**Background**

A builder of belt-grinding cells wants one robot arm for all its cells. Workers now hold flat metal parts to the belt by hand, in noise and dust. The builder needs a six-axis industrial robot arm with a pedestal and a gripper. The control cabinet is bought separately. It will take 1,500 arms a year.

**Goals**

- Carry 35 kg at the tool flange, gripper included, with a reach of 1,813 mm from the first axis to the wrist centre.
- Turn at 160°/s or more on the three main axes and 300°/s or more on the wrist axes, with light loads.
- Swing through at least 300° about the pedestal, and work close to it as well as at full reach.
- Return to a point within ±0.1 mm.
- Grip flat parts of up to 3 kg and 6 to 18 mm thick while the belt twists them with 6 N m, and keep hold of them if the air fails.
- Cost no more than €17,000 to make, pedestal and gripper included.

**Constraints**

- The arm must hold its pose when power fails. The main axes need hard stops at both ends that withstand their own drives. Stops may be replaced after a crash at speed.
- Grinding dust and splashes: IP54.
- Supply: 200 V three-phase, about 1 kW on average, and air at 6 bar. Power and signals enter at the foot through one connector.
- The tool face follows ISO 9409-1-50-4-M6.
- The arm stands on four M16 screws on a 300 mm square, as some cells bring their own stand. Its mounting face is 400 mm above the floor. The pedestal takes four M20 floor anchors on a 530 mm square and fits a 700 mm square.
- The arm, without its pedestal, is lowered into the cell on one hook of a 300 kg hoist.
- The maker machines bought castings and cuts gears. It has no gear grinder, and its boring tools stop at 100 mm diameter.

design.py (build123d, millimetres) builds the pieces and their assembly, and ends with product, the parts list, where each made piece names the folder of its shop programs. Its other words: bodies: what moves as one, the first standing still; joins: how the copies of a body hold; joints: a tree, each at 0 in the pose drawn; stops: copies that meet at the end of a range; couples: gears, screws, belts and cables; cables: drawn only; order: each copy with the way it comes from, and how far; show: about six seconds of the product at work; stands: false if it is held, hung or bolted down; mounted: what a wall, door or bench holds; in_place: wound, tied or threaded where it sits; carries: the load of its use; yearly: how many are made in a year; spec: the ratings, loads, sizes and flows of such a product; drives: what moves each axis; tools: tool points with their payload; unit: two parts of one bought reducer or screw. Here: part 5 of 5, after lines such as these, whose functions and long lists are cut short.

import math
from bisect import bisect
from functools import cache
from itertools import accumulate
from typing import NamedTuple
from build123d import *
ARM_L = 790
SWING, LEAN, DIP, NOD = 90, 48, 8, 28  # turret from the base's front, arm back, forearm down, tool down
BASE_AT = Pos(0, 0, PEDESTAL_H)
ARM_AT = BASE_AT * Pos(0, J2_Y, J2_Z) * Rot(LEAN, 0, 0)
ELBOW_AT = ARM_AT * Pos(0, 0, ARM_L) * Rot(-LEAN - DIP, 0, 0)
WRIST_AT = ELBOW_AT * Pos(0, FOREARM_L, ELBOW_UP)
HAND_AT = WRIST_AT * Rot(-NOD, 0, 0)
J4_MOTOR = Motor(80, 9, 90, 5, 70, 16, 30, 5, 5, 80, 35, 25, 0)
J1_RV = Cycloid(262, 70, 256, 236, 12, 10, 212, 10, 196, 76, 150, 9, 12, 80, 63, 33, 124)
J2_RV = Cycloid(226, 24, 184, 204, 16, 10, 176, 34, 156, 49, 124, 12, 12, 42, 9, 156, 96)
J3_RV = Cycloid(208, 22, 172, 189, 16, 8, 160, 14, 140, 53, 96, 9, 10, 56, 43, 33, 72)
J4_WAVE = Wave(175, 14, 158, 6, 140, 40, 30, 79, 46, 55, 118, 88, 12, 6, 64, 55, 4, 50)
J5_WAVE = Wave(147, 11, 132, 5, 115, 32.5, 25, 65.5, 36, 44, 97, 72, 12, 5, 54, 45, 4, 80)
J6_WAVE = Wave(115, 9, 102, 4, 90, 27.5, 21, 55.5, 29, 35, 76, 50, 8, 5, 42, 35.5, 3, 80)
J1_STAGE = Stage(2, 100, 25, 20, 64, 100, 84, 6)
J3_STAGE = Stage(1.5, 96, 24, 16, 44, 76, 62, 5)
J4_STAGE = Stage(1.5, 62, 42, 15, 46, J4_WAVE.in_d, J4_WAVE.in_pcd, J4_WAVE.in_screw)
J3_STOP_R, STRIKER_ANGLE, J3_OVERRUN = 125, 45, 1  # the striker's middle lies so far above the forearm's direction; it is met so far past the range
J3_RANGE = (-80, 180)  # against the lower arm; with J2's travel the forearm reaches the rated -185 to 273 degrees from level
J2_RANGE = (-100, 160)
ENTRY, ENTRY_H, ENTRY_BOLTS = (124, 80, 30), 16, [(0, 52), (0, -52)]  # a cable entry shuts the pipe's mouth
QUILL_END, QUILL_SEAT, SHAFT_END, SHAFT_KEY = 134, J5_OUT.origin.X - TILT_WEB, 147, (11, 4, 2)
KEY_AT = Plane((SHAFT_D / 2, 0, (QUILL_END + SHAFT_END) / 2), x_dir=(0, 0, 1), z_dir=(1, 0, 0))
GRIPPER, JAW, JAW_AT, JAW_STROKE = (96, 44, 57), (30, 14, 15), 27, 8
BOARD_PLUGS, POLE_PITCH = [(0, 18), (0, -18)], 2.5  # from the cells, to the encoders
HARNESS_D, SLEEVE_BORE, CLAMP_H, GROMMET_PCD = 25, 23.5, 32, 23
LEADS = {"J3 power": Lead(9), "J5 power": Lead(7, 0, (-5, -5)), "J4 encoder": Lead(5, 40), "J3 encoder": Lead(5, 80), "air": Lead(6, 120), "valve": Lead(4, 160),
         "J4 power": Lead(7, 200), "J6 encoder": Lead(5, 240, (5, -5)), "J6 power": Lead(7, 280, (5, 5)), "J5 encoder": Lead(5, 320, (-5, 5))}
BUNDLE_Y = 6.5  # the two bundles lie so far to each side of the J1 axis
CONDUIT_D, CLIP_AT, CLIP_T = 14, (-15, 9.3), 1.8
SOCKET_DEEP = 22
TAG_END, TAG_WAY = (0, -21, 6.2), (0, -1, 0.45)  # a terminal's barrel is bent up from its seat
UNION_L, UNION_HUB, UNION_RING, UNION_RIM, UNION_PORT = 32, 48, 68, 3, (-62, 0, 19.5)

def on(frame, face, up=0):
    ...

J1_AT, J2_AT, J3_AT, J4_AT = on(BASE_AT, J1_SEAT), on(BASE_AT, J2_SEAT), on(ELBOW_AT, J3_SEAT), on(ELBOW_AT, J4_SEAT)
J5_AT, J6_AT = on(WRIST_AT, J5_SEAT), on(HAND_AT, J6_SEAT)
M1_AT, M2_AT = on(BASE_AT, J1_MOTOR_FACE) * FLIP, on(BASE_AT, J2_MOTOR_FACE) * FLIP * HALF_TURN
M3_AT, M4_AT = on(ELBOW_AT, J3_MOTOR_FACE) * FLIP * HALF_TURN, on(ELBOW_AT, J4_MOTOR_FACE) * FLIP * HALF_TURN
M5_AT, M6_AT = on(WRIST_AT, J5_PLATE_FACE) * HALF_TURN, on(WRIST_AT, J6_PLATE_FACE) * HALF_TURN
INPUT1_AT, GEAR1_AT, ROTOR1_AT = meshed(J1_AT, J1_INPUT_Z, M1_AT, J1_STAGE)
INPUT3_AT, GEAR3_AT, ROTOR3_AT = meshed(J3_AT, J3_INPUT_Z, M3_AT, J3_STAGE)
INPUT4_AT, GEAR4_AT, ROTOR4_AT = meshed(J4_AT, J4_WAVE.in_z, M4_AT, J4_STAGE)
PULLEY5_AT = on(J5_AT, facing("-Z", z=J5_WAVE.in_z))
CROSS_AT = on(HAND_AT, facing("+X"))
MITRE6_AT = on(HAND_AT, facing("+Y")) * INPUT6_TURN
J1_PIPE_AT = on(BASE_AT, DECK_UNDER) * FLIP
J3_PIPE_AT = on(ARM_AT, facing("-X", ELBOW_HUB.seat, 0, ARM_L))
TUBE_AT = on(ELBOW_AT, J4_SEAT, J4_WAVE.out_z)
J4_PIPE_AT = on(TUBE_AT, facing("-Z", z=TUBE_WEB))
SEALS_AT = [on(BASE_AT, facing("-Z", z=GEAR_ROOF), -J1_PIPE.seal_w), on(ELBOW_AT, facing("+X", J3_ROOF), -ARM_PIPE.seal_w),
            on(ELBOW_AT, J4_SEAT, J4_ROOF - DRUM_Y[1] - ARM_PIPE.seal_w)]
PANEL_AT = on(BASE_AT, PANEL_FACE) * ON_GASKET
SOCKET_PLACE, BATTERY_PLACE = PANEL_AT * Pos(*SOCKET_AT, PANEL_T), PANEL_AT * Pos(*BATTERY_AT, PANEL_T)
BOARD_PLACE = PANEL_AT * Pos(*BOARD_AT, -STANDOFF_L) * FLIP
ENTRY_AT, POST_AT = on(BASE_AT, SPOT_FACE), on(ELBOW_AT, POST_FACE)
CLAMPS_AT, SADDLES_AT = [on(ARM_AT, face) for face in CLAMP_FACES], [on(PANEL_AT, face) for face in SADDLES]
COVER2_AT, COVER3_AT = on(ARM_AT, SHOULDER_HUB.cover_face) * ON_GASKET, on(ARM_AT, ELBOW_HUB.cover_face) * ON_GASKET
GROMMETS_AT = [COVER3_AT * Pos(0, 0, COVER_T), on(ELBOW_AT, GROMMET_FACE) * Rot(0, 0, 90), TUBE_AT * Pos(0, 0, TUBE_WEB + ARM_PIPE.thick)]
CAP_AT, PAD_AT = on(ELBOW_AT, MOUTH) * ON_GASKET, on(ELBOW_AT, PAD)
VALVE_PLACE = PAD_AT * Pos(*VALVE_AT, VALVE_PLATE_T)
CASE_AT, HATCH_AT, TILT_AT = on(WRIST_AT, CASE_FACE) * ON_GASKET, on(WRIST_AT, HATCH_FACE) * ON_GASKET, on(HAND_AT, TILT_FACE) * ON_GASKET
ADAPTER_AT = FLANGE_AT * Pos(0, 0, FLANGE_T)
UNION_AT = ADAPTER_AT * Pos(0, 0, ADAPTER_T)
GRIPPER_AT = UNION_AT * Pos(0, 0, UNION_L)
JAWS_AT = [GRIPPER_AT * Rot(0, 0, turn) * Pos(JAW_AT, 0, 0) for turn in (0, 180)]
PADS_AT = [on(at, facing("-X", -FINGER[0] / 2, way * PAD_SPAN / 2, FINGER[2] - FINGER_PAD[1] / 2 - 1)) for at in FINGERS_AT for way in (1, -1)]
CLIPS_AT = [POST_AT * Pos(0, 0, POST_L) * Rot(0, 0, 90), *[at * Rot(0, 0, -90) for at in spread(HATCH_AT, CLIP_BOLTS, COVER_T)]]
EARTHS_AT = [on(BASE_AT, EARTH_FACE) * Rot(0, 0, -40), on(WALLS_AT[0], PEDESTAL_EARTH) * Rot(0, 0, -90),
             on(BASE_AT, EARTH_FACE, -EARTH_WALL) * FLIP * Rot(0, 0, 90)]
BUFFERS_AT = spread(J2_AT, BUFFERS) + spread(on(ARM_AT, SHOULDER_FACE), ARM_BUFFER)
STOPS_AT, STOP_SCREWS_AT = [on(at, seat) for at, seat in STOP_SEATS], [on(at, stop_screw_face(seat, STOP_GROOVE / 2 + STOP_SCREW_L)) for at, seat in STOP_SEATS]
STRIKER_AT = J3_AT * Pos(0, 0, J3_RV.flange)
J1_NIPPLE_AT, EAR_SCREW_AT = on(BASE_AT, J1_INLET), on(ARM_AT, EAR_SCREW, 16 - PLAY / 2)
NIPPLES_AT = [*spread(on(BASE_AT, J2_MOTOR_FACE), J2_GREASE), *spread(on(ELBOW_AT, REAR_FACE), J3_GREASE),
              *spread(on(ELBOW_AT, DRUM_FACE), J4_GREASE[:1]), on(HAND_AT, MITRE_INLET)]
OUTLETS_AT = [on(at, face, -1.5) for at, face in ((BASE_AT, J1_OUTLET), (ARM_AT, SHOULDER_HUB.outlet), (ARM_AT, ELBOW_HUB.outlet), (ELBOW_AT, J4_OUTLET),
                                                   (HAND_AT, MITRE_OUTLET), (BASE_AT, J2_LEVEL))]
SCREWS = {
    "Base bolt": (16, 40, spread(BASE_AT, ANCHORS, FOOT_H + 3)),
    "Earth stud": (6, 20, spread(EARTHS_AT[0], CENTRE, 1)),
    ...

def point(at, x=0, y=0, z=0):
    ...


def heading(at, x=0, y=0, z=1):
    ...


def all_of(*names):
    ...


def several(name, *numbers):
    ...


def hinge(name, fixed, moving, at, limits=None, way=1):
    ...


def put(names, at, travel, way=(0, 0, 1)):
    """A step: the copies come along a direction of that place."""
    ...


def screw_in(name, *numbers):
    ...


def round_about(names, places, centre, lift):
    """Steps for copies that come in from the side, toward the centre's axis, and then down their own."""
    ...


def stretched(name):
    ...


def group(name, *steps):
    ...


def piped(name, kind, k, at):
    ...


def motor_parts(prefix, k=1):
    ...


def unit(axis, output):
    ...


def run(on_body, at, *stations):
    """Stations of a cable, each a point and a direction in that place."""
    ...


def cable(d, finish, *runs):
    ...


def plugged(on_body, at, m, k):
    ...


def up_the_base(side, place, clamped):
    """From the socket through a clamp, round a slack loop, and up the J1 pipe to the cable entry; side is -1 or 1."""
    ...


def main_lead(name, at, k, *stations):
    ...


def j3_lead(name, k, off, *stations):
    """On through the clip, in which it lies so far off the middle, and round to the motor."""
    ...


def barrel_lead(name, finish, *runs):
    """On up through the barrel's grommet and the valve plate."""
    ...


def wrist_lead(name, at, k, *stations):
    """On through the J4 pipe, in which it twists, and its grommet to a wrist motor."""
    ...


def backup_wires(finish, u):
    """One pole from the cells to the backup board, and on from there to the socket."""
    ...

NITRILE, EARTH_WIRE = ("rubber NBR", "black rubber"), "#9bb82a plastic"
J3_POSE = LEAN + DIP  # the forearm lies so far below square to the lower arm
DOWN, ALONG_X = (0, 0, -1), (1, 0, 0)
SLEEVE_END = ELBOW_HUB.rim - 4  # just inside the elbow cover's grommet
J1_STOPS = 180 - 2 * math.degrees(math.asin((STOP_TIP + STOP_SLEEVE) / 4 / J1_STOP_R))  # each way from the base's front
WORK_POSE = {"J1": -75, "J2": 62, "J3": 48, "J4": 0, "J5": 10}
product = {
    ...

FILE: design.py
    # The ranges are the controller's, from the pose as drawn. J1, J2 and J3 have buffered hard stops just past both ends.
    "joints": [
        hinge("J1", "ground", "turret", J1_AT, [-170 - SWING, 170 - SWING], -1),
        hinge("J2", "turret", "lower arm", J2_AT, [limit + LEAN for limit in J2_RANGE], -1),
        hinge("J3", "lower arm", "elbow", J3_AT, [limit + J3_POSE for limit in J3_RANGE]),
        hinge("J4", "elbow", "forearm", J4_AT, [-200, 200]),
        hinge("J5", "forearm", "hand", J5_AT, [-140 + NOD, 140 + NOD], -1),
        hinge("J6", "hand", "flange", J6_AT, [-450, 450]),
        hinge("J1 gear", "turret", "J1 gear", GEAR1_AT), hinge("J1 rotor", "turret", "J1 rotor", M1_AT, way=-1), hinge("J2 rotor", "turret", "J2 rotor", M2_AT),
        hinge("J3 gear", "elbow", "J3 gear", GEAR3_AT), hinge("J3 rotor", "elbow", "J3 rotor", M3_AT, way=-1),
        hinge("J4 gear", "elbow", "J4 gear", GEAR4_AT), hinge("J4 rotor", "elbow", "J4 rotor", M4_AT, way=-1),
        hinge("J5 pulley", "forearm", "J5 pulley", PULLEY5_AT), hinge("J5 rotor", "forearm", "J5 rotor", M5_AT),
        hinge("J6 gear", "hand", "J6 gear", J6_AT), hinge("cross shaft", "hand", "cross shaft", CROSS_AT * Pos(0, 0, QUILL_SEAT)), hinge("J6 rotor", "forearm", "J6 rotor", M6_AT),
        *[{"name": f"jaw {k}", "type": "slide", "on": "flange", "moves": f"jaw {k}", "at": point(at, z=GRIPPER[2] - 6), "axis": heading(at, -1, 0, 0), "range": [0, JAW_STROKE]}
          for k, at in enumerate(JAWS_AT, 1)],
    ],
    "stops": [
        *[{"joint": "J1", "at": round(way * J1_STOPS - SWING, 2), "between": ["Stop sleeve-1", "Stop pin-1"]} for way in (-1, 1)],
        *[{"joint": "J3", "at": limit + way * J3_OVERRUN + J3_POSE, "between": ["J3 striker-1", "Stop sleeve-2"]} for limit, way in zip(J3_RANGE, (-1, 1))],
        *[{"joint": f"jaw {k}", "at": end, "between": [f"Jaw-{k}", "Gripper-1"]} for k in (1, 2) for end in (0, JAW_STROKE)],
    ],
    "couples": [
        {"follows": "J1 gear", "drive": "J1", "ratio": -J1_RV.ratio, "between": ["J1 input-1", "J1 carrier-1"], "unit": True},
        {"follows": "J1 rotor", "drive": "J1 gear", "ratio": -J1_STAGE.wheel / J1_STAGE.pinion, "between": ["J1 pinion-1", "J1 centre gear-1"]},
        {"follows": "J2 rotor", "drive": "J2", "ratio": -J2_RV.ratio, "between": ["J2 input-1", "J2 carrier-1"], "unit": True},
        {"follows": "J3 gear", "drive": "J3", "ratio": J3_RV.ratio, "between": ["J3 input-1", "J3 carrier-1"], "unit": True},
        {"follows": "J3 rotor", "drive": "J3 gear", "ratio": -J3_STAGE.wheel / J3_STAGE.pinion, "between": ["J3 pinion-1", "J3 centre gear-1"]},
        {"follows": "J4 gear", "drive": "J4", "ratio": J4_WAVE.ratio, "between": ["J4 input-1", "J4 output-1"], "unit": True},
        {"follows": "J4 rotor", "drive": "J4 gear", "ratio": -J4_STAGE.wheel / J4_STAGE.pinion, "between": ["J4 pinion-1", "J4 wheel-1"]},
        {"follows": "J5 pulley", "drive": "J5", "ratio": -J5_WAVE.ratio, "between": ["J5 input-1", "J5 output-1"], "unit": True},
        {"follows": "J5 rotor", "drive": "J5 pulley", "between": ["Motor pulley-1", "J5 pulley-1"], "belt": "J5 belt-1"},
        {"follows": "J6 gear", "drive": "J6", "ratio": -J6_WAVE.ratio, "between": ["J6 input-1", "J6 output-1"], "unit": True},
        {"follows": "cross shaft", "drive": "J6 gear", "ratio": -1, "between": ["Mitre gear-1", "Mitre gear-2"]},
        {"follows": "J6 rotor", "drive": "cross shaft", "between": ["Motor pulley-2", "J6 pulley-1"], "belt": "J6 belt-1"},
    ],
    # Rated torque: motor x ratio x efficiency (0.8 cycloidal, 0.7 strain wave), and no more than the reducer bears.
    "drives": [
        {"joint": "J1", "by": ["Main motor-1", "Main rotor-1"], "rated": 1180, "peak": 2950, "speed": 180, "brake": True},
        {"joint": "J2", "by": ["Main motor-2", "Main rotor-2"], "rated": 1600, "peak": 3750, "speed": 180, "brake": True},
        {"joint": "J3", "by": ["J3 motor-1", "J3 rotor-1"], "rated": 600, "peak": 1500, "speed": 200, "brake": True},
        {"joint": "J4", "by": ["J4 motor-1", "J4 rotor-1"], "rated": 120, "peak": 300, "speed": 350, "brake": True},
        {"joint": "J5", "by": ["Wrist motor-1", "Wrist rotor-1"], "rated": 110, "peak": 300, "speed": 350, "brake": True},
        {"joint": "J6", "by": ["Wrist motor-2", "Wrist rotor-2"], "rated": 63, "peak": 137, "speed": 400, "brake": True, "with": "J5"},
        # One cylinder moves both jaws; each is listed by itself with half the force
        *[{"joint": f"jaw {k}", "by": ["Gripper-1", f"Jaw-{k}"], "rated": 500, "peak": 500, "speed": 100} for k in (1, 2)],
    ],
    # The payload is the arm's. This gripper holds flat parts of up to 3 kg; at a friction of 0.6 its pads bear 22 N m of twist, and 8.6 N m
    # without air, where belt and weight ask 6 N m.
    "tools": [{"on": "Tool flange-1", "at": point(ADAPTER_AT), "payload_kg": 35}],
    # The cabinet, with the breaker and fuses, is left out. Every rail comes in at the socket. Each motor has a power-and-brake lead and an encoder lead,
    # of thin-wall ETFE cores rated for 270 degrees of twist in half a metre, that run whole from the socket to it; their plugs pass the pipes one by one.
    # They are laid at the middle of each range, and twist, greased, in the pipes' liners: between a clamp behind the panel and the cable entry (J1),
    # between the lower arm's upper clamp and the barrel's grommet or clip (J3), and between that grommet and the clamp on the J4 pipe.
    # The loops in the base, the earth lead's too, let the panel come 120 mm out with its socket, board and clamps.
    #   Motors: six-axis amplifier, 200 V three-phase. J1, J2: 22 A, 50 A peak, 2.5 mm2. J3: 8 A, 24 A peak, 1.5 mm2.
    #     J4: 4.5 A, 14 A peak; J5, J6: 3.6 A, 11 A peak; 0.75 mm2. Earth runs in each lead, and from the socket to the base's stud and the pedestal.
    #   Brakes: 24 V, 3.5 A in all, one relay output of the amplifier each; springs close them when it drops.
    #   Encoders: 5 V, 1.2 A in all, a serial input of the amplifier each; 6 V, 0.3 mA from four cells through the backup board.
    #   Valve: 24 V, 0.1 A from two outputs of the controller, by a lead of its own; air at 6 bar comes by a tube beside it.
    #   Stop buttons on cabinet and pendant, and the door switches, open two contactors ahead of the amplifier and drop the brake relays.
    # The cores, the plugs, and the ways through socket, valve, union and gripper aren't drawn
    "cables": [
        main_lead("J1 power", M1_AT, 0), main_lead("J1 encoder", M1_AT, 1, ((-22, 6, 470), (0, -0.2, 1))),
        main_lead("J2 power", M2_AT, 0, ((-24, 62, 412), (-1, 0.35, 0.45))), main_lead("J2 encoder", M2_AT, 1, ((-60, 48, 380), (-1, 0, 0.3)), ((-146, 48, 412), (-1, 0.1, 0.3))),
        *[cable(lead.d, "black plastic" if name == "air" else "black rubber", up_the_base(-1, lead.in_harness, lead.in_grommet)) for name, lead in LEADS.items()],
        cable(HARNESS_D, "black rubber", run("turret", ENTRY_AT, *[((0, -BUNDLE_Y, z), (0, 0, 1)) for z in (0, ENTRY_H)]),
              run("turret", BASE_AT, ((30, -102, 410), (0.35, -1, 0)), ((68, -194, 325), (0.15, -0.15, -1)), ((165, -164, 222), (1, 0.7, -0.1)),
                  ((258, -30, 238), (0.45, 1, 0.35))),
              run("lower arm", ARM_AT, ((342, -76, -66), (0.1, 1, -0.7)), ((330, 20, -60), (-0.15, 1, 1)), ((318, 20, 50), (-0.1, -0.9, 1))),
              run("lower arm", CLAMPS_AT[0], ((0, -14, CLAMP_H / 2), (0, 1, 0)), ((0, 14, CLAMP_H / 2), (0, 1, 0))),
              run("lower arm", ARM_AT, ((313, -32, 330), (0, 0, 1))),
              run("lower arm", CLAMPS_AT[1], ((0, -14, CLAMP_H / 2), (0, 1, 0)), ((0, 14, CLAMP_H / 2), (0, 1, 0))),
              run("lower arm", ARM_AT, ((298, -8, ARM_L - 74), (0, 0.15, 1)), ((225, 0, ARM_L), (-1, 0, 0)), ((SLEEVE_END, 0, ARM_L), (-1, 0, 0)))),
        j3_lead("J3 power", 0, 2.5, ((-100, -69, 0), (-1, 0, 0)), ((-127.5, -41, 0), (0, 1, 0))), j3_lead("J3 encoder", 1, -4.5, ((-104, -78, 0), (-1, 0, 0)), ((-159, -24, 0), (0, 1, 0))),
        barrel_lead("J4 power", "black rubber", run("elbow", ELBOW_AT, ((-112, 24, 222), (-0.1, 1, 0.8)), ((-118, 84, 240), (0.1, 1, 0))), plugged("elbow", M4_AT, J4_MOTOR, 0)),
        barrel_lead("J4 encoder", "black rubber", run("elbow", ELBOW_AT, ((-116, 44, 186), (0, 1, 1))), plugged("elbow", M4_AT, J4_MOTOR, 1)),
        wrist_lead("J5 power", M5_AT, 0, ((-22, -262, -11), (0, 1, 0))), wrist_lead("J5 encoder", M5_AT, 1, ((-36, -266, 11), (0, 1, 0))),
        wrist_lead("J6 power", M6_AT, 0), wrist_lead("J6 encoder", M6_AT, 1),
        barrel_lead("valve", "black rubber",  # its spare length stands out past the plate in a loop, outside the stop pin's path
                    run("elbow", ELBOW_AT, ((-84, -34, 148), (1, 0, -0.1)), ((70, -26, 142), ALONG_X), ((138, -64, 140), (0, -1, 0)), ((96, -92, 128), (-1, 0, 0)),
                        ((-46, -58, 140), (-1, 0.1, 0))), run("elbow", VALVE_PLACE, ((52, 14, 18), (0, -1, 0)))),
        barrel_lead("air", "black plastic",
                    run("elbow", ELBOW_AT, ((-146, -15, 158), (-1, -0.1, 0)), ((-188, -35, 105), (-0.4, -0.2, -1)), ((-253, -60, 57), (-1, -0.1, 0)),
                        ((-302, -72, 96), (0, -0.1, 1)), ((-251, -90, 136), (1, -0.1, 0.05))),
                    run("elbow", VALVE_PLACE, ((-48, 0, 13), ALONG_X))),
        # The loop that hangs under the elbow gives way to J4, the bow beside the wrist to J5, and the union to J6.
        cable(CONDUIT_D, "black rubber", run("elbow", VALVE_PLACE, ((0, -24, 13), (0, -1, 0))),
              run("elbow", ELBOW_AT, ((-136, -176, 76), (0, 0.1, -1)), ((-120, -80, -122), (0.05, 1, -0.8)), ((-70, 130, -170), (0.35, 1, 0))),
              run("forearm", WRIST_AT, ((-14, -520, -230), (0, 0.8, 1)), ((-128, -378, 16), (0, 1, 0.15))),
              *[run("forearm", at, *[((CLIP_AT[0], y, CLIP_AT[1]), (0, 1, 0)) for y in (-6, 6)]) for at in CLIPS_AT[:0:-1]],
              run("hand", HAND_AT, ((-140, 40, -10), (-0.1, 1, 0))), run("hand", UNION_AT, (UNION_PORT, ALONG_X))),
        cable(4, EARTH_WIRE, run("ground", SOCKET_PLACE, ((-51, 0, -SOCKET_DEEP), DOWN)),
              run("ground", BASE_AT, ((-180, -70, 50), (1, 0, -0.2)), ((-108, -72, 42), ALONG_X), ((-86, -76, 64), (0, 0, 1)), ((-110, -78, 86), (-1, 0, 0))),
              run("ground", EARTHS_AT[2], (TAG_END, [-v for v in TAG_WAY]))),
        cable(5, EARTH_WIRE, run("ground", EARTHS_AT[0], (TAG_END, TAG_WAY)), run("ground", BASE_AT, ((-226, -170, 14), (0, -1, -0.7)), ((-228, -212, -42), (0, -0.3, -1))),
              run("ground", EARTHS_AT[1], (TAG_END, [-v for v in TAG_WAY]))),
        *backup_wires("red plastic", -POLE_PITCH / 2), *backup_wires("black plastic", POLE_PITCH / 2),
    ],
    # The arm is built on an open stand. The harness is wired to the socket and clamped behind the panel at the bench. Its free ends go in at the window and up
    # the J1 pipe, and later through the J3 and J4 pipes; the split entry, grommets, clamps and cover close round it. The wrist's flanges and shims get liquid sealant.
    # The gear rooms get semi-fluid grease from below, each with its highest plug out, until it shows there:
    #   J1 about 1.3 l, up to the plug in the turret's table; 0.25 l is then drawn off, which leaves the spur gears in grease under a cushion of air.
    #   J2 about 0.9 l, up to the level plug in the shoulder; the plug in the arm's hub is its drain.
    #   J3 about 0.8 l and J4 about 0.15 l, with their outlets uppermost.
    # The mitre gears get a metered 350 ml with their plug out, and are not filled up to it: a third of their room stays air.
    # Last, each axis is mastered with the gauge. The steps leave this out
    "order": [
        group("J1 reducer", unit("J1", "carrier"), stretched("J1 O-ring-1"), put("J1 output O-ring-1", J1_AT, 10),
              put("J1 centre gear-1", GEAR1_AT, 30), screw_in("J1 gear screw")),
        piped("J1 pipe", "J1", 1, J1_PIPE_AT), piped("J3 pipe", "Arm", 1, J3_PIPE_AT), piped("J4 pipe", "Arm", 2, J4_PIPE_AT),
        *[group(f"buffer {k}", {"put": [f"Buffer-{k}"]}, put(f"Buffer sleeve-{k}", at, 40)) for k, at in enumerate(BUFFERS_AT, 1)],
        *[group(f"stop {k}", {"put": [f"Stop pin-{k}"]}, put(f"Stop sleeve-{k - 1}", STOPS_AT[k - 1], 30)) for k in (2, 3)],
        group("turret", {"put": ["Turret-1"]}, put("J1 lip seal-1", SEALS_AT[0], 70), put("@J1 reducer", J1_AT, 70), screw_in("J1 case screw"),
              put("@buffer 1", J2_AT, 70), put("@buffer 2", J2_AT, 70), screw_in("Buffer screw"), put("@stop 2", STOPS_AT[1], 130), put("Stop set screw-2", STOP_SCREWS_AT[1], 25),
              put("Grease nipple-1", NIPPLES_AT[0], 15), put("Outlet plug-1", OUTLETS_AT[0], 20), put("Outlet plug-6", OUTLETS_AT[5], 20)),
        group("panel", {"put": ["Connector panel-1"]}, put("Socket-1", PANEL_AT, 35), screw_in("Socket screw"), put(several("Standoff", 1, 2, 3, 4), BOARD_PLACE, 15),
              put("Backup board-1", BOARD_PLACE, 15), screw_in("Board screw"), put("Clamp bracket-1", BOARD_PLACE, 60), screw_in("Bracket screw"),
              put(["Upper lead grommet-1", "Main lead grommet-1"], SADDLES_AT[0], 20), put(several("Saddle clamp", 1, 2), SADDLES_AT[0], 45), screw_in("Saddle screw"),
              put("Battery box-1", PANEL_AT, 70), put(several("Contact spring", 1, 2, 3, 4), PANEL_AT, 65), put(several("Cell", 1, 2, 3, 4), PANEL_AT, 60),
              put("Battery lid-1", PANEL_AT, 15), screw_in("Battery screw")),
        group("J2 reducer", unit("J2", "carrier"), stretched("J2 O-ring-1"), put("J2 output O-ring-1", J2_AT, 10)),
        group("J2 motor", {"put": motor_parts("Main", 2)}, stretched("Main motor O-ring-2")),
        group("J1 motor", {"put": motor_parts("Main", 1)}, stretched("Main motor O-ring-1"), put("J1 pinion-1", M1_AT, 45), put("J1 end screw-1", M1_AT, 30)),
        group("lower arm", {"put": ["Lower arm-1"]}, put(several("Diamond pin", 3, 4), J2_AT, 25, DOWN), put("@buffer 3", BUFFERS_AT[2], 60), put("Buffer set screw-1", EAR_SCREW_AT, 30),
              put("@stop 3", STOPS_AT[2], 90), put("Stop set screw-3", STOP_SCREWS_AT[2], 65), put("Outlet plug-2", OUTLETS_AT[1], 20), put("Outlet plug-3", OUTLETS_AT[2], 20)),
        group("J3 reducer", unit("J3", "carrier"), stretched("J3 O-ring-1"), put("J3 output O-ring-1", J3_AT, 10), put("J3 centre gear-1", GEAR3_AT, 30), screw_in("J3 gear screw")),
        group("J3 motor", {"put": motor_parts("J3")}, stretched("J3 motor O-ring-1"), put("J3 pinion-1", M3_AT, 40), put("Pinion end screw-1", M3_AT, 25)),
        group("J4 reducer", unit("J4", "output"), put("J4 O-ring-1", J4_AT, 50, DOWN), put("J4 wheel-1", GEAR4_AT, 25), screw_in("J4 gear screw")),
        group("J4 motor", {"put": motor_parts("J4")}, stretched("J4 motor O-ring-1"), put("J4 pinion-1", M4_AT, 40), put("Pinion end screw-2", M4_AT, 25)),
        group("elbow", {"put": ["Elbow housing-1"]}, put("Arm lip seal-1", J3_AT, 80), put("Arm lip seal-2", J4_AT, 90),
              put("@J3 reducer", J3_AT, 85), screw_in("J3 case screw"), put("J3 striker-1", STRIKER_AT, 40), screw_in("Striker screw"),
              put("@J3 motor", M3_AT, 190, DOWN), screw_in("J3 motor screw"),
              put("@J4 reducer", J4_AT, 80), screw_in("J4 case screw"), put("@J4 motor", M4_AT, 50, DOWN), screw_in("J4 motor screw"),
              put(several("Grease nipple", 2, 3), NIPPLES_AT[1], 15), put("Outlet plug-4", OUTLETS_AT[3], 20), screw_in("Plug screw")),
        group("tube", {"put": ["Forearm tube-1"]}, put("J4 output O-ring-1", TUBE_AT, 12, DOWN), put("Output diamond pin-1", TUBE_AT, 15, DOWN)),
        group("cartridge", {"put": ["Quill-1"]}, put("Quill shim-1", CROSS_AT, 95), put("Quill lip seal-1", CROSS_AT, 20, DOWN),
              put(["Outer ring-1", "Inner ring-1"], CROSS_AT, 15, DOWN), put("Cross shaft-1", CROSS_AT, 135), put("Wave spring-1", CROSS_AT, 30),
              put(["Outer ring-2", "Inner ring-2"], CROSS_AT, 30), put("Key-1", on(CROSS_AT, KEY_AT), 15),
              put("Mitre gear-1", CROSS_AT, 25, DOWN), put("Cross pin-1", CROSS_AT, 35, ALONG_X)),
        group("J6 reducer", unit("J6", "output"), put("Input shim-1", MITRE6_AT, 10, DOWN), put("J6 input shaft-1", MITRE6_AT, 20, DOWN), screw_in("J6 input screw"),
              put("Mitre gear-2", MITRE6_AT, 25, DOWN), put("Cross pin-2", MITRE6_AT, 35, ALONG_X)),
        *[group(f"J{k + 4} motor", {"put": motor_parts("Wrist", k)}, put(f"Motor plate-{k}", at, 40), screw_in("Wrist motor screw", *range(4 * k - 3, 4 * k + 1)),
                put(f"Motor pulley-{k}", at, 35), put(f"Pulley set screw-{k}", at, 30, (-1, 0, 0))) for k, at in enumerate((M5_AT, M6_AT), 1)],
        group("hand", {"put": ["Tilting housing-1"]}, put("Output diamond pin-2", CROSS_AT, 15), put("Grease nipple-4", NIPPLES_AT[3], 15), put("Outlet plug-5", OUTLETS_AT[4], 20)),
        group("flange", {"put": ["Tool flange-1"]}, put("Output diamond pin-3", J6_AT, 15, DOWN)),
        group("wrist", {"put": ["Wrist body-1"]}, put("Small diamond pin-1", TUBE_AT, 20, DOWN), {**unit("J5", "output"), "from": heading(J5_AT), "travel": 60}, screw_in("J5 case screw"),
              put("J5 pulley-1", PULLEY5_AT, 45), screw_in("J5 pulley screw"), put("@hand", J5_AT, 20), screw_in("J5 output screw"),
              put("@cartridge", J5_AT, 215), screw_in("Quill screw"), put("@J6 reducer", J6_AT, 70), screw_in("J6 case screw"),
              put(several("Torque pin", 1, 2), J6_AT, 25), put("@flange", J6_AT, 60), screw_in("J6 output screw"),
              put("Wrist gasket-1", TILT_AT, 15), put("Wrist cover-1", TILT_AT, 15), screw_in("Wrist cover screw"),
              put("J6 pulley-1", CROSS_AT, 30), put("Pulley end screw-1", CROSS_AT, 25), put("@J5 motor", M5_AT, 195), put("@J6 motor", M6_AT, 180), screw_in("Motor plate screw"),
              {"put": ["J5 belt-1"], "in_place": "wound"}, {"put": ["J6 belt-1"], "in_place": "wound"},
              put("Belt gasket-1", CASE_AT, 15), put("Belt cover-1", CASE_AT, 15), screw_in("Belt cover screw")),
        group("arm", {"put": ["Base-1"]}, put("Diamond pin-2", BASE_AT, 30), put("Stop pin-1", STOPS_AT[0], 60), put("Stop set screw-1", STOP_SCREWS_AT[0], 25),
              put("@turret", BASE_AT, 50), screw_in("J1 output screw"),
              put("@J1 pipe", J1_PIPE_AT, 320, DOWN), screw_in("J1 pipe screw"), put("J1 nipple-1", J1_NIPPLE_AT, 15),
              put("Earth terminal-1", EARTHS_AT[0], 20), screw_in("Earth stud"), put("Earth terminal-3", EARTHS_AT[2], 20), put("Earth nut-1", EARTHS_AT[2], 20),
              put("Panel gasket-1", PANEL_AT, 15), put("@panel", PANEL_AT, 120), screw_in("Panel screw"),
              put("@J2 reducer", J2_AT, 80), screw_in("J2 case screw"), put("@J2 motor", M2_AT, 60, DOWN), screw_in("J2 motor screw"), screw_in("J2 draw bolt"),
              put("@J1 motor", M1_AT, 70, DOWN), screw_in("J1 motor screw"), put("Cable entry-1", ENTRY_AT, 20), screw_in("Entry screw"),
              put("Motor hood-1", BASE_AT, 220), screw_in("Hood screw"), put("Eye bolt-1", BASE_AT, 30),
              put("@lower arm", J2_AT, 60), screw_in("J2 output screw"), put(["Sealing cap-1", "Sealing cap cup-1"], J2_AT, 110),
              put("Shoulder gasket-1", J2_AT, 40), put("Shoulder cover-1", J2_AT, 40), screw_in("Hub cover screw", *range(1, 7)),
              put("@elbow", J3_AT, 40, DOWN), screw_in("J3 output screw"), put("@J3 pipe", J3_AT, 245), screw_in("J3 pipe screw"),
              put("@tube", TUBE_AT, 25), screw_in("J4 output screw"), put("@J4 pipe", TUBE_AT, 360), screw_in("J4 pipe screw"),
              # Here the upper leads are drawn through, with the hub, the barrel and the forearm tube open.
              put("Barrel grommet-1", GROMMETS_AT[1], 20), put("Mouth brush-1", TUBE_AT, 30, DOWN), put(["Pipe clamp-1", "Pipe grommet-1"], TUBE_AT, 200), screw_in("Pipe clamp screw"),
              put("@wrist", TUBE_AT, 30), *round_about(several("Collar screw", 1, 2), SCREWS["Collar screw"][2], TUBE_AT, 34), screw_in("Collar screw", *range(3, 9)),
              put("Hatch gasket-1", HATCH_AT, 25), put("Hatch-1", HATCH_AT, 25), screw_in("Hatch screw"), put(several("P-clip", 2, 3), HATCH_AT, 25), screw_in("Clip screw", 2, 3),
              put("Elbow gasket-1", COVER3_AT, 30), put("Harness grommet-1", COVER3_AT, 20),
              *[{"put": [f"Elbow cover-{k}"], "path": [[14 * v for v in heading(COVER3_AT, way, 0, 0)], [30 * v for v in heading(COVER3_AT)]]} for k, way in ((1, 1), (2, -1))],
              screw_in("Hub cover screw", *range(7, 13)),
              put(several("Harness clamp", 1, 2), CLAMPS_AT[0], 20), screw_in("Clamp screw"),
              put("Clip post-1", POST_AT, 180), put("P-clip-1", POST_AT, 120), screw_in("Clip screw", 1),
              put("Cap gasket-1", CAP_AT, 60), put("Elbow cap-1", CAP_AT, 60), screw_in("Cap screw")),
        {"put": ["Pedestal foot-1"]}, put("Pedestal wall-1", BASE_AT, 40), put("Pedestal wall-2", BASE_AT, 380), put("Pedestal top-1", BASE_AT, 40),
        put(["Locating pin-1", "Diamond pin-1"], BASE_AT, 25),
        put("@arm", BASE_AT, 40), *round_about(several("Base washer", 1, 2, 3, 4), SCREWS["Base bolt"][2], BASE_AT, 20),
        *round_about(all_of("Base bolt"), SCREWS["Base bolt"][2], BASE_AT, 45),
        put("Earth terminal-2", EARTHS_AT[1], 20), screw_in("Earth screw"),
        put("Valve plate-1", PAD_AT, 20), screw_in("Valve plate screw"), put("Valve-1", PAD_AT, 20), screw_in("Valve screw"),
        put("Small diamond pin-2", ADAPTER_AT, 20), put("Gripper adapter-1", ADAPTER_AT, 25), screw_in("Adapter screw"),
        put(several("Gripper sleeve", 1, 2), UNION_AT, 20), put(["Union hub-1", "Union ring-1"], UNION_AT, 25), put(several("Gripper sleeve", 3, 4), GRIPPER_AT, 10),
        put(["Gripper-1", "Jaw-1", "Jaw-2"], GRIPPER_AT, 20), screw_in("Gripper screw"), put(several("Finger sleeve", 1, 2, 3, 4), GRIPPER_AT, 10),
        *[group(f"finger {k}", {"put": [f"Finger-{k}"]}, put(several("Finger pad", 2 * k - 1, 2 * k), at, 10)) for k, at in enumerate(PADS_AT[::2], 1)],
        put("@finger 1", GRIPPER_AT, 20), put("@finger 2", GRIPPER_AT, 20), screw_in("Finger screw"),
    ],
    "show": [
        {"move": {"J2": 30, "J3": 22, "J5": 28}, "seconds": 0.8}, {"move": {"jaw 1": JAW_STROKE, "jaw 2": JAW_STROKE}, "seconds": 0.3},
        {"move": WORK_POSE, "seconds": 1.2},
        {"move": {"J4": 80, "J5": 70, "J6": 230}, "seconds": 1}, {"move": {"J1": -105, "J4": -80, "J5": -25, "J6": -230}, "seconds": 1.4},
        {"move": {"J1": 0, "J2": 0, "J3": 0, "J4": 0, "J5": 0, "J6": 0}, "seconds": 1.2}, {"move": {"jaw 1": 0, "jaw 2": 0}, "seconds": 0.3},
    ],
    "carries": [{"on": ["Tool flange-1"], "newtons": 343}],
    "stands": False,
    "mounted": ["Pedestal foot-1"],  # by four M20 floor anchors, which belong to the site
    # 252 kg for the arm; 103 kg for the pedestal and 2 kg for gripper and valve are estimates.
    "spec": {"grams": 357000, "volts": 200, "watts": 1000, "ip": 54, "mates": [["Tool flange-1", "PCD 50"], ["Base-1", "holes 300"]]},
}
